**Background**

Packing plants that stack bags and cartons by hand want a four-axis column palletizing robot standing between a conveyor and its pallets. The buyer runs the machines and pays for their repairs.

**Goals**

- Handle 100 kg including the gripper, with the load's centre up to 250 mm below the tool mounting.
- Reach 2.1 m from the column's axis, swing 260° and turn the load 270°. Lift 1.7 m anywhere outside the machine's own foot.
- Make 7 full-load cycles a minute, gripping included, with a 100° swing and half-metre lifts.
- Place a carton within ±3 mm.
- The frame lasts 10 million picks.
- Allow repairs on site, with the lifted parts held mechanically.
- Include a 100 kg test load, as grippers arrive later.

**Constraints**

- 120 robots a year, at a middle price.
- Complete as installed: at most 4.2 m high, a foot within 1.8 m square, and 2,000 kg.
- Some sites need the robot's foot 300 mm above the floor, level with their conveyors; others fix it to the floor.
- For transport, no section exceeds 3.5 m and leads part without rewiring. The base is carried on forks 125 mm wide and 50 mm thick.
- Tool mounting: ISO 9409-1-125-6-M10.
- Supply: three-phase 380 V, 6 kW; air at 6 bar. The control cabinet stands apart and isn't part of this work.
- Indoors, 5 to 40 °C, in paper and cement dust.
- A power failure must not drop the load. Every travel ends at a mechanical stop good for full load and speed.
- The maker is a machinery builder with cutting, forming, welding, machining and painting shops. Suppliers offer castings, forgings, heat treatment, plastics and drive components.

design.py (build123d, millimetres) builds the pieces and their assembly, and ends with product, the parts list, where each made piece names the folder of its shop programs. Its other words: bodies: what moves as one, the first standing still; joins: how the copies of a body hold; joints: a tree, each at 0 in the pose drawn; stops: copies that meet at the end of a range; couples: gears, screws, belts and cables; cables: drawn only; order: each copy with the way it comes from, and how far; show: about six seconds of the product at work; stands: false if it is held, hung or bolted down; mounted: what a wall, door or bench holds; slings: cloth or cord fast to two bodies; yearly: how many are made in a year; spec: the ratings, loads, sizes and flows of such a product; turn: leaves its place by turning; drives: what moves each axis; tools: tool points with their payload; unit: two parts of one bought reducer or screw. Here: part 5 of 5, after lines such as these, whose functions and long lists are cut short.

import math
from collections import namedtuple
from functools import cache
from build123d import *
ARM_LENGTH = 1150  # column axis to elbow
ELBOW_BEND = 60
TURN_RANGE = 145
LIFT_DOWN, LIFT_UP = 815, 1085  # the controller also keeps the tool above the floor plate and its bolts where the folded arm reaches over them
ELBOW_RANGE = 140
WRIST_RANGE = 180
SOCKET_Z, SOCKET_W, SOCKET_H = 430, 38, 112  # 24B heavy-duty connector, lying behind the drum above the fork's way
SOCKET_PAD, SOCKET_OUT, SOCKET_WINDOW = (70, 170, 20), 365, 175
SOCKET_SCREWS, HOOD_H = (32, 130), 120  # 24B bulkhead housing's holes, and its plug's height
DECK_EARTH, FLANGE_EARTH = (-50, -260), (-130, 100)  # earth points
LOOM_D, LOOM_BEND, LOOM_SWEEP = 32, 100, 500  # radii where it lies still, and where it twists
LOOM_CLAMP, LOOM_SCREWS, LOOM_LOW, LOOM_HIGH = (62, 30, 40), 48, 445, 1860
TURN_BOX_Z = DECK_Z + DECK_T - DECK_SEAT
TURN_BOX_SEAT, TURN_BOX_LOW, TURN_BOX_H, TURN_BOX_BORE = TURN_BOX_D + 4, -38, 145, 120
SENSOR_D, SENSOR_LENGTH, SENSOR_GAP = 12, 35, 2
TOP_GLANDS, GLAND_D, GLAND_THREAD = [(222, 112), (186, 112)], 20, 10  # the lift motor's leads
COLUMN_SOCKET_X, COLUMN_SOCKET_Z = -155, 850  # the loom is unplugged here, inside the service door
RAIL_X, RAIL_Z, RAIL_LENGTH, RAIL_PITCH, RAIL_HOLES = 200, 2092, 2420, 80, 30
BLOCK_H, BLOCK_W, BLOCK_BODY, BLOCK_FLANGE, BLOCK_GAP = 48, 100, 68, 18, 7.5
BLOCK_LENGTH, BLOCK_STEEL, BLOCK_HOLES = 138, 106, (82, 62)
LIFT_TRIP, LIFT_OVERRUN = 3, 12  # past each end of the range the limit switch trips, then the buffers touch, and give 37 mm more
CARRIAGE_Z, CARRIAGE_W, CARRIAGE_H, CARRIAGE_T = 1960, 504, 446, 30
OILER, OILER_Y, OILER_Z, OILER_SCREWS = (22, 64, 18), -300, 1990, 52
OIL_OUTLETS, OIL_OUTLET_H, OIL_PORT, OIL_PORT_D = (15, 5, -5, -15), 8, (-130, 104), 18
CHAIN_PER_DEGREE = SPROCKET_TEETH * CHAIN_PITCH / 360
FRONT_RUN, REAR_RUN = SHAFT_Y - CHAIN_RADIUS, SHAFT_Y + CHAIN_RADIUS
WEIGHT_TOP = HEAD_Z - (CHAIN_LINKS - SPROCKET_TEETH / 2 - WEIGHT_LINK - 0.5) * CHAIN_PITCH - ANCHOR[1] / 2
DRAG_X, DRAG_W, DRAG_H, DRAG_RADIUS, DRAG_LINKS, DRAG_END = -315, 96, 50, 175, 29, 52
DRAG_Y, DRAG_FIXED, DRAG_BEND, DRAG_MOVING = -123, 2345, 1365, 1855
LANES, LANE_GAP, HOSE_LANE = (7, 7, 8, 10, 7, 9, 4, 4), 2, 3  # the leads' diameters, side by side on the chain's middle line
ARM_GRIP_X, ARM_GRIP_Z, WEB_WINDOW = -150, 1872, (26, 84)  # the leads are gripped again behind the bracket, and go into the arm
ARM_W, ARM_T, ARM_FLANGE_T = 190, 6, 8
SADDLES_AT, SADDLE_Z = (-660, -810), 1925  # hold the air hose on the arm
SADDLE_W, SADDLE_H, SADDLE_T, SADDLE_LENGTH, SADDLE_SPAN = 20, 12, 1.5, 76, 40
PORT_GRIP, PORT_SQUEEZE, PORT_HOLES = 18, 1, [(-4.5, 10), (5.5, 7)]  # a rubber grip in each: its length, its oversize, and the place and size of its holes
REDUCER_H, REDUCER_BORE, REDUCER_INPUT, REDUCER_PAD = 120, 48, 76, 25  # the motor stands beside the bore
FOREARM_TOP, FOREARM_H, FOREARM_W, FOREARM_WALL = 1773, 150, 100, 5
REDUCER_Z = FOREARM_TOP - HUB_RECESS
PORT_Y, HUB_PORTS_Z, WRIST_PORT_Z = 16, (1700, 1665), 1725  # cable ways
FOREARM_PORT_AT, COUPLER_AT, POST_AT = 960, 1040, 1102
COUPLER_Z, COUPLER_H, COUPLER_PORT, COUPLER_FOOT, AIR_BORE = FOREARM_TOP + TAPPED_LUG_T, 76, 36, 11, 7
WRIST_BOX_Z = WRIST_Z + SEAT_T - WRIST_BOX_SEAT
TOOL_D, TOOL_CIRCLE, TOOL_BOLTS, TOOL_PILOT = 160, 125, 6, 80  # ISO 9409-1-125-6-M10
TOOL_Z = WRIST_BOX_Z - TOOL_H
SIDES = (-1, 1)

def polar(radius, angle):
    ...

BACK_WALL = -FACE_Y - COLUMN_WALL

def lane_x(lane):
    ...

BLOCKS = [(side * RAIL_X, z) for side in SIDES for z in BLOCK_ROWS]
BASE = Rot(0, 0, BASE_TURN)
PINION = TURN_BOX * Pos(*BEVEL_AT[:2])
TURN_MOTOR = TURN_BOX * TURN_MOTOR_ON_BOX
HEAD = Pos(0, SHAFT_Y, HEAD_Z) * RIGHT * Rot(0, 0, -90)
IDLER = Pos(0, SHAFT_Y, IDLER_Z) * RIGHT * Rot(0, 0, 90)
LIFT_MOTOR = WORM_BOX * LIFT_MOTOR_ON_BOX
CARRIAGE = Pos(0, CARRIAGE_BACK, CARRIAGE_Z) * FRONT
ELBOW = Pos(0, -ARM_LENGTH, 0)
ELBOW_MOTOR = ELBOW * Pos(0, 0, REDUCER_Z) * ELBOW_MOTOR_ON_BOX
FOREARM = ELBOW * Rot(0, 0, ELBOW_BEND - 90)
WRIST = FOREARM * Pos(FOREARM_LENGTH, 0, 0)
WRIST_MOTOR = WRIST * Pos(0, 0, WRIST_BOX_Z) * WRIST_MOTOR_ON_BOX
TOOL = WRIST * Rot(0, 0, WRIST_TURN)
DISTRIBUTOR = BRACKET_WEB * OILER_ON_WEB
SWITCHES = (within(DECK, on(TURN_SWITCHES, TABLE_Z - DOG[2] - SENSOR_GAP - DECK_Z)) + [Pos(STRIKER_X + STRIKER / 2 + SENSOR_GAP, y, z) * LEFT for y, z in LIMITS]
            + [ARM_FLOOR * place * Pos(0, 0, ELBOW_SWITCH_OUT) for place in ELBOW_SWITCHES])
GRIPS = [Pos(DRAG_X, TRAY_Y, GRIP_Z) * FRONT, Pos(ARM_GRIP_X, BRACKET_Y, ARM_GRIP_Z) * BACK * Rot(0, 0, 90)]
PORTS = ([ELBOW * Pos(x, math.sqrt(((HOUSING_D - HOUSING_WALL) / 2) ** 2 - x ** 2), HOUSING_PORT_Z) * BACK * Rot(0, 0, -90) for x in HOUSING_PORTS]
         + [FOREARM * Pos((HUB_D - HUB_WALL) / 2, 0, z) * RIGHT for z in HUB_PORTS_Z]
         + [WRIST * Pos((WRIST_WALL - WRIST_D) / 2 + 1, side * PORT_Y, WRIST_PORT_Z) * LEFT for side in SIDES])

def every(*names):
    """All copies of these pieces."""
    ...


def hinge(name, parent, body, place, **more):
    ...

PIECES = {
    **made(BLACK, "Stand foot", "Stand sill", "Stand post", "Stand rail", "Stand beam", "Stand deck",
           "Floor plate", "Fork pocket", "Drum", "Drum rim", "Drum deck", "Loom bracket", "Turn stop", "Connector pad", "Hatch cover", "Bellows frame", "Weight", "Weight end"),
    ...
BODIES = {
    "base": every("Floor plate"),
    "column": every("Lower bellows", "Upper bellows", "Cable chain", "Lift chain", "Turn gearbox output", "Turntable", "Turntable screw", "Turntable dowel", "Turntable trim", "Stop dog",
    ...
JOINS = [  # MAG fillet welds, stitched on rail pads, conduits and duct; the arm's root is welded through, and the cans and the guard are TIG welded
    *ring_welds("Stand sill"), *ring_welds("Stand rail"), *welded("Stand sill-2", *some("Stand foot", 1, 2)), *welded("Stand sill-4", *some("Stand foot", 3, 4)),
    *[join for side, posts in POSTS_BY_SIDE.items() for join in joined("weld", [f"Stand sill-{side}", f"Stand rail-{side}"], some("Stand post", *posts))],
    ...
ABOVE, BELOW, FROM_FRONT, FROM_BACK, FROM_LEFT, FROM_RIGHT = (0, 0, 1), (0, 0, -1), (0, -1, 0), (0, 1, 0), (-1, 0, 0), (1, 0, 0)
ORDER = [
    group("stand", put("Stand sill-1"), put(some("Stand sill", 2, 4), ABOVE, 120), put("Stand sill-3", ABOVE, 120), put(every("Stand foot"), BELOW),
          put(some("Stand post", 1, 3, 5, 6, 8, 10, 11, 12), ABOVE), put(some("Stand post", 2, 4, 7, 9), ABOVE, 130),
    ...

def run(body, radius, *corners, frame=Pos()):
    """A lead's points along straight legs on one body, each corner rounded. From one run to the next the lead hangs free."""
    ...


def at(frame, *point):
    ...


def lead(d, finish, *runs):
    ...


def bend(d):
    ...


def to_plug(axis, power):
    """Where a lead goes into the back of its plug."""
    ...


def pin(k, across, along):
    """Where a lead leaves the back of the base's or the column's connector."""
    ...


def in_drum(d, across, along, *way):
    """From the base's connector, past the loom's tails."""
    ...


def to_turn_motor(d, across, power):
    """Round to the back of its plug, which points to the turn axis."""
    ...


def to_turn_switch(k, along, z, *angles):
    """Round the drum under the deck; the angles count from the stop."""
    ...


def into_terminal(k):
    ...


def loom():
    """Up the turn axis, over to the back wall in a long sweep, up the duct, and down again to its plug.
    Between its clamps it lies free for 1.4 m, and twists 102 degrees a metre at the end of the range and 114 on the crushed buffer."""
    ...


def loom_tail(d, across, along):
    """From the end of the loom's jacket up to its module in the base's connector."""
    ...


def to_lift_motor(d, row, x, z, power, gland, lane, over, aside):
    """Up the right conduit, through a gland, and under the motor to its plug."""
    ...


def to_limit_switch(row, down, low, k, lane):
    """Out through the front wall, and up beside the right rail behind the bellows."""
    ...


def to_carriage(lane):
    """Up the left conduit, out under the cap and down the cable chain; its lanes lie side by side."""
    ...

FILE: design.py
def into_arm(lane, *onward):
    """Out of the cable chain, through the grip behind the bracket and the web's window, and down the arm."""
    x, y, inner = lane_x(lane), DRAG_Y - DRAG_RADIUS, -15 - 8 * lane
    top, grip = DRAG_MOVING + 33 + 7 * (len(LANES) - 1 - lane), at(GRIPS[1], lane_x(lane) - DRAG_X, 0, 0).Z
    return run("arm", bend(LANES[lane]), (x, y, DRAG_BEND), (x, y, top), (ARM_GRIP_X - 90, y, top), (ARM_GRIP_X - 25, y, grip), (inner, y, grip), (inner, -400, grip), *onward)


def along_arm(lane, port, hole, *onward):
    """To a port of the elbow housing."""
    return into_arm(lane, *[at(PORTS[port], PORT_HOLES[hole][0], 0, out) for out in (100, -22)], *onward)


def to_elbow_switch(lane, k):
    return into_arm(lane, *[at(SWITCHES[k], 0, 0, -SENSOR_LENGTH - back) for back in (25, 0)])


def to_elbow_motor(lane, hole, power):
    end, (x, _, z) = to_plug("Elbow", power), at(PORTS[2], PORT_HOLES[hole][0], 0, 0)
    return along_arm(lane, 2, hole, (end.X, 20 - ARM_LENGTH, z), (end.X, end.Y, z), end)


def down_the_elbow(lane, port, hole, top, x, y):
    """In an arch over the motor's side, and down into the reducer's bore."""
    port_x, _, z = at(PORTS[port], PORT_HOLES[hole][0], 0, 0)
    corners = ((port_x + x, 80, z), (port_x + x, 80, top), (x, y, top), (x, y, REDUCER_Z + REDUCER_H))
    return along_arm(lane, port, hole, *[at(ELBOW, *corner) for corner in corners])


def along_forearm(d, x, y, port, hole, *onward):
    """Out of the reducer's bore, round the hub in a slack loop, and through a port into the tube.
    Between the grips in the elbow housing and in the hub it lies free for 1 m, and twists 140 degrees a metre at most."""
    x, y, _ = at(FOREARM.inverse() * ELBOW, x, y, 0)
    z, side = at(PORTS[port], PORT_HOLES[hole][0], 0, 0).Z, SIDES[hole]
    loop = [(-70, y, z), (-70, side * 70, z), (50, side * 75, z), (65, 0, z)]
    return run("forearm", bend(d), (x, y, REDUCER_Z), (x, y, z), *loop, (200, 0, z), *onward, frame=FOREARM)


def to_wrist_motor(lane, hole, top, x, y, power):
    end, port = at(FOREARM.inverse(), *to_plug("Wrist", power)), FOREARM.inverse() * PORTS[5 + power]
    way = at(port, PORT_HOLES[hole][0], 0, 40)
    return down_the_elbow(lane, 0, hole, top, x, y) + along_forearm(LANES[lane], x, y, 4, hole, (FOREARM_PORT_AT - 200, way.Y, HUB_PORTS_Z[1]), way, (end.X, way.Y, way.Z), end)


def to_guide_block(k):
    """An oil tube from the distributor, through the carriage and flat along its back, to the upper end cap of one block."""
    (x, z), (port_x, port_z), behind = BLOCKS[k], OIL_PORT, -4
    outlet = [at(CARRIAGE.inverse() * DISTRIBUTOR, 0, OIL_OUTLETS[k], OILER[2] + OIL_OUTLET_H + out) for out in (0, 16 + 5 * k)]
    port_x, port_z = port_x + math.copysign(2.2, x), port_z + math.copysign(2.2, z)
    cap_x, cap_z = x - math.copysign(BLOCK_BODY / 2 - 1, x), z + (BLOCK_LENGTH + BLOCK_STEEL) / 4
    way = [(math.copysign(RAIL_X - BLOCK_W / 2 - 6, x), level, behind) for level in ((port_z, cap_z) if x > 0 else (cap_z,))]
    return run("arm", bend(4), *outlet, (port_x, port_z, CARRIAGE_T + 20), (port_x, port_z, behind), *way, (cap_x, cap_z, behind), frame=CARRIAGE)


def hank(turns):
    """The gripper's lead, coiled up and tied on top of the spare conduit."""
    return [point for k in range(turns) for point in ((1031, -28 - 7 * k, 1984), (1205 + 8 * k, -50, 2040 + 12 * k), (1225 - 8 * k, 20, 2075 + 6 * k), (1031, -14 - 7 * k, 1998),
                                                       (830 + 14 * k, -10, 1935 + 6 * k), (815 + 14 * k, -80, 1905 + 8 * k))]


WALL_LANE, LOOM_FOOT = BACK_WALL - 14, LOOM_LOW - LOOM_CLAMP[1] / 2 - LOOM_BEND
POWER, SIGNAL, YELLOW_LEAD, EARTH, AIR = "black rubber", "dark grey plastic", "#d9a514 plastic", "#7fa81c plastic", "white plastic"
LOOM_TAILS = [(12, POWER, -8, -16), (9, POWER, 8, -16), (10, AIR, 0, 0), (8, POWER, -8, 16), (12, SIGNAL, 8, 16)]  # lift, elbow, air, wrist, and all signals with the earth
COIL_AT, COIL_RADIUS = (1052, 1838), 122
AIR_INLET = (COUPLER_AT - 22, 0, COUPLER_Z + COUPLER_PORT)
HOSE_ON_ARM = [(lane_x(HOSE_LANE), DRAG_Y - DRAG_RADIUS, z) for z in (DRAG_BEND, 1735)] + [(-295, -340, 1772), (-215, -340, 1825), (-120, -340, 1880), (-108, -420, 1895)]
HOSE_IN_SADDLES = [(-ARM_W / 2 - SADDLE_H / 2, y, SADDLE_Z) for y in (SADDLES_AT[0] + 40, SADDLES_AT[1] - 40)]
HOSE_ARCH = [at(ELBOW, *p) for p in ((-100, 250, 2020), (130, 190, 2150), (130, 130, 2280), (0, 0, 2290), (0, 0, REDUCER_Z + REDUCER_H))]

# Supply: the cabinet (3 x 380 V, 6 kW, 20 A breaker) holds the controller, four servo drives, the 24 V supply and the stop circuit. It is left out;
# its conduit ends in the base plug. The stop buttons and the gate switch work a two-channel relay there that takes the drives' torque off and drops the brakes.
#   Rail         source                    volts   amps
#   motors       one servo drive each      380     turn 6 (held to 16), lift 6 (15), elbow 4.5 (13.5), wrist 1.5 (4.5)
#   brakes       24 V 5 A supply, relays   24      0.9, 0.9, 0.8, 0.3; one 4 A fuse
#   sensors      the same supply           24      0.1, and 1 for the gripper's valves; one 2 A fuse
#   encoders     each from its drive       5       0.15 each; a 3.6 V cell at each drive keeps the count of turns
#   air          shop air, 0.6 MPa, through the connector's air module
#   Load                    driver or input            cable
#   turn motor and brake    drive 1, brake relay 1     12 mm, 4G1.5 + 2 x 0.75, M23 plug
#   lift motor and brake    drive 2, brake relay 2     12 mm, 4G1.5 + 2 x 0.75, M23 plug
#   elbow motor and brake   drive 3, brake relay 3     9 mm, 4G1 + 2 x 0.5, M17 plug
#   wrist motor and brake   drive 4, brake relay 4     8 mm, 4G0.75 + 2 x 0.34, M17 plug
#   four encoders           their drives               7 mm, shielded pairs, M12 plugs
#   home and limit switches controller inputs 1 to 7   4 mm, 3 x 0.25; a limit switch opens the stop circuit
#   gripper                 controller inputs, outputs 7 mm yellow lead and 10 mm air hose
#   base and column         protective earth           5 mm, 6 mm2, each to a screw of its own; arm and forearm by the earth cores of their motors
# All that goes to the column passes the turn axis in one hybrid torsion loom, 32 mm, plugged at both ends. The loom and the leads that pass the elbow are rated for 180 degrees a metre.
CABLES = [
    lead(12, POWER, to_turn_motor(12, -7, True)),
    lead(7, SIGNAL, to_turn_motor(7, 9, False)),
    lead(4, SIGNAL, to_turn_switch(0, -34, 436, -105, -150)),
    lead(4, SIGNAL, to_turn_switch(1, 32, 442)),
    lead(4, SIGNAL, to_turn_switch(2, -34, 424, -105, -150, 165, 120, 75)),
    lead(5, EARTH, in_drum(5, -9, -48, *into_terminal(0))),
    *[lead(d, finish, loom_tail(d, across, along)) for d, finish, across, along in LOOM_TAILS],
    lead(LOOM_D, POWER, loom()),
    lead(5, EARTH, run("column", bend(5), pin(1, 9, -45), (-200, 106, COLUMN_SOCKET_Z - 45), (-200, FLANGE_EARTH[1], into_terminal(1)[0].Z), into_terminal(1)[1])),
    lead(12, POWER, to_lift_motor(12, 3, -232, 712, True, TOP_GLANDS[0], TOP_GLANDS[0][0], 100, 0)),
    lead(7, SIGNAL, to_lift_motor(7, 1, -220, 726, False, TOP_GLANDS[1], 210, 60, 25)),
    lead(4, SIGNAL, to_limit_switch(0, -213, 736, 3, 2.5)),
    lead(4, SIGNAL, to_limit_switch(-1, -207, 742, 4, -2.5)),
    lead(9, POWER, to_carriage(5), to_elbow_motor(5, 0, True)),
    lead(7, SIGNAL, to_carriage(4), to_elbow_motor(4, 1, False)),
    lead(4, SIGNAL, to_carriage(6), to_elbow_switch(6, 6)),
    lead(4, SIGNAL, to_carriage(7), to_elbow_switch(7, 5)),
    lead(8, POWER, to_carriage(2), to_wrist_motor(2, 0, 2100, -12, 3, True)),
    lead(7, SIGNAL, to_carriage(1), to_wrist_motor(1, 1, 2085, -2, 13, False)),
    lead(7, YELLOW_LEAD, to_carriage(0), down_the_elbow(0, 1, 1, 2110, 12, 4),
         along_forearm(7, 12, 4, 3, 1, (FOREARM_PORT_AT, 5.5, HUB_PORTS_Z[0] - 5), (FOREARM_PORT_AT, 5.5, FOREARM_TOP + 30), (1005, 24, 1850), *hank(3))),
    lead(10, AIR, to_carriage(HOSE_LANE), run("arm", 45, *HOSE_ON_ARM, *HOSE_IN_SADDLES, *HOSE_ARCH),
         along_forearm(10, 0, 0, 3, 0, (FOREARM_PORT_AT, -3.5, HUB_PORTS_Z[0] + 5), (FOREARM_PORT_AT, -3.5, AIR_INLET[2]), AIR_INLET)),
    *[lead(4, AIR, to_guide_block(k)) for k in range(len(BLOCKS))],
    lead(14, POWER, run("forearm", 60, (COUPLER_AT, 0, COUPLER_Z + COUPLER_H), (COUPLER_AT, 0, 1925), (900, 20, 1895), (780, 0, 1797), frame=FOREARM)),  # the gripper's air hose
    lead(30, POWER, run("forearm", 100, (POST_AT - 20, -31, FOREARM_TOP + 16), (POST_AT - 20, -31, 1990),  # spare conduit, coiled on the post
                        *[(COIL_AT[0] + x, -70 - min(k, 4) * 7 - 31 * max(k - 8, 0) / 4, COIL_AT[1] + z) for k, (x, z) in enumerate(polar(1.08 * COIL_RADIUS, 135 + 45 * k) for k in range(13))], frame=FOREARM)),
    lead(40, POWER, run("base", 130, *[(0, y, z) for y, z in ((SOCKET_OUT + HOOD_H, SOCKET_Z), (760, SOCKET_Z), (760, 21), (1000, 21))], frame=BASE)),  # conduit from the cabinet
]

product = {
    "name": "Four-axis column palletizing robot",
    "yearly": 120,
    "pieces": PIECES,
    "bodies": BODIES,
    "joins": JOINS,
    "joints": [
        hinge("turn", "base", "column", Pos(0, 0, TURN_BOX_Z + TURN_BOX_H), range=[-TURN_RANGE, TURN_RANGE]),
        {"name": "lift", "type": "slide", "on": "column", "moves": "arm", "at": CARRIAGE.position, "axis": ABOVE, "range": [-LIFT_DOWN, LIFT_UP]},
        hinge("elbow", "arm", "forearm", ELBOW * Pos(0, 0, REDUCER_Z), range=[-ELBOW_RANGE - ELBOW_BEND, ELBOW_RANGE - ELBOW_BEND]),
        hinge("wrist", "forearm", "tool", WRIST * Pos(0, 0, WRIST_BOX_Z), range=[-WRIST_RANGE, WRIST_RANGE]),
        {"name": "counterweight", "type": "slide", "on": "column", "moves": "counterweight", "at": (0, REAR_RUN, WEIGHT_TOP), "axis": ABOVE, "range": [-LIFT_UP, LIFT_DOWN]},
        hinge("pinion", "base", "pinion", PINION),
        hinge("head shaft", "column", "head shaft", HEAD),
        hinge("idler shaft", "column", "idler shaft", IDLER),
        hinge("turn rotor", "base", "turn rotor", TURN_MOTOR),
        hinge("lift rotor", "column", "lift rotor", LIFT_MOTOR),
        hinge("elbow rotor", "arm", "elbow rotor", ELBOW_MOTOR),
        hinge("wrist rotor", "forearm", "wrist rotor", WRIST_MOTOR),
    ],
    "stops": [{"joint": "lift", "at": -LIFT_DOWN - LIFT_OVERRUN, "between": ["Striker-1", "Buffer-1"]}, {"joint": "lift", "at": LIFT_UP + LIFT_OVERRUN, "between": ["Striker-1", "Buffer-3"]}],
    "couples": [
        {"follows": "pinion", "drive": "turn", "ratio": -100, "between": ["Turn gearbox pinion-1", "Turn gearbox output-1"], "unit": True},
        {"follows": "turn rotor", "drive": "pinion", "ratio": 2, "between": ["Turn gearbox input-1", "Turn gearbox pinion-1"], "unit": True},
        {"follows": "head shaft", "drive": "lift", "ratio": -1 / CHAIN_PER_DEGREE, "between": ["Sprocket-1", "Chain anchor-1"], "belt": "Lift chain-1"},
        {"follows": "idler shaft", "drive": "head shaft", "between": ["Sprocket-2", "Sprocket-1"], "belt": "Lift chain-1"},
        {"follows": "counterweight", "drive": "head shaft", "ratio": CHAIN_PER_DEGREE, "between": ["Chain anchor-2", "Sprocket-1"], "belt": "Lift chain-1"},
        {"follows": "lift rotor", "drive": "head shaft", "ratio": 30, "between": ["Worm-1", "Worm wheel-1"], "unit": True},
        {"follows": "elbow rotor", "drive": "elbow", "ratio": -150, "between": ["Elbow input gear-1", "Elbow reducer output-1"], "unit": True},
        {"follows": "wrist rotor", "drive": "wrist", "ratio": 81, "between": ["Wrist gearbox input-1", "Wrist gearbox output-1"], "unit": True},
    ],
    "drives": [  # motor torque x ratio x efficiency: 6.4 x 200 x 0.8; 7.7 x 30 x 0.8 on a radius of 76; 4.8 x 150 x 0.7; 1.27 x 81 x 0.75
        {"joint": "turn", "by": ["Turn motor-1", "Turn rotor-1"], "rated": 1020, "peak": 2700, "speed": 90, "brake": True},
        {"joint": "lift", "by": ["Lift motor-1", "Lift rotor-1"], "rated": 2430, "peak": 6000, "speed": 650, "brake": True},
        {"joint": "elbow", "by": ["Elbow motor-1", "Elbow rotor-1"], "rated": 500, "peak": 1500, "speed": 120, "brake": True},
        {"joint": "wrist", "by": ["Wrist motor-1", "Wrist rotor-1"], "rated": 77, "peak": 230, "speed": 200, "brake": True},
    ],
    "tools": [{"on": "Tool flange-1", "at": (TOOL * Pos(0, 0, TOOL_Z)).position, "payload_kg": 100}],
    "slings": [[copy, "column", "arm"] for copy in every("Lower bellows", "Upper bellows", "Cable chain")],
    "cables": CABLES,
    "order": ORDER,
    "show": [  # down to the conveyor, up with the load, round to the pallet, down to set it, and back
        {"move": {"turn": -20, "lift": -400, "elbow": 25, "wrist": 90}, "seconds": 1.2},
        {"move": {"lift": 0}, "seconds": 1.0},
        {"move": {"turn": 90, "lift": 560, "elbow": -45, "wrist": -90}, "seconds": 2.2},
        {"move": {"lift": 250}, "seconds": 0.8},
        {"move": {"turn": 0, "lift": 0, "elbow": 0, "wrist": 0}, "seconds": 1.8},
    ],
    "stands": False,
    "mounted": every("Stand foot"),
    "spec": {"grams": 1690000, "volts": 380, "watts": 6000, "mates": [["Tool flange-1", f"PCD {TOOL_CIRCLE}"]],
             "flows": [{"of": "air", "bar": 6, "in": at(FOREARM, AIR_INLET[0] + 3, *AIR_INLET[1:]), "out": at(FOREARM, COUPLER_AT, 0, COUPLER_Z + COUPLER_H - 3), "bore": 6}]},
}
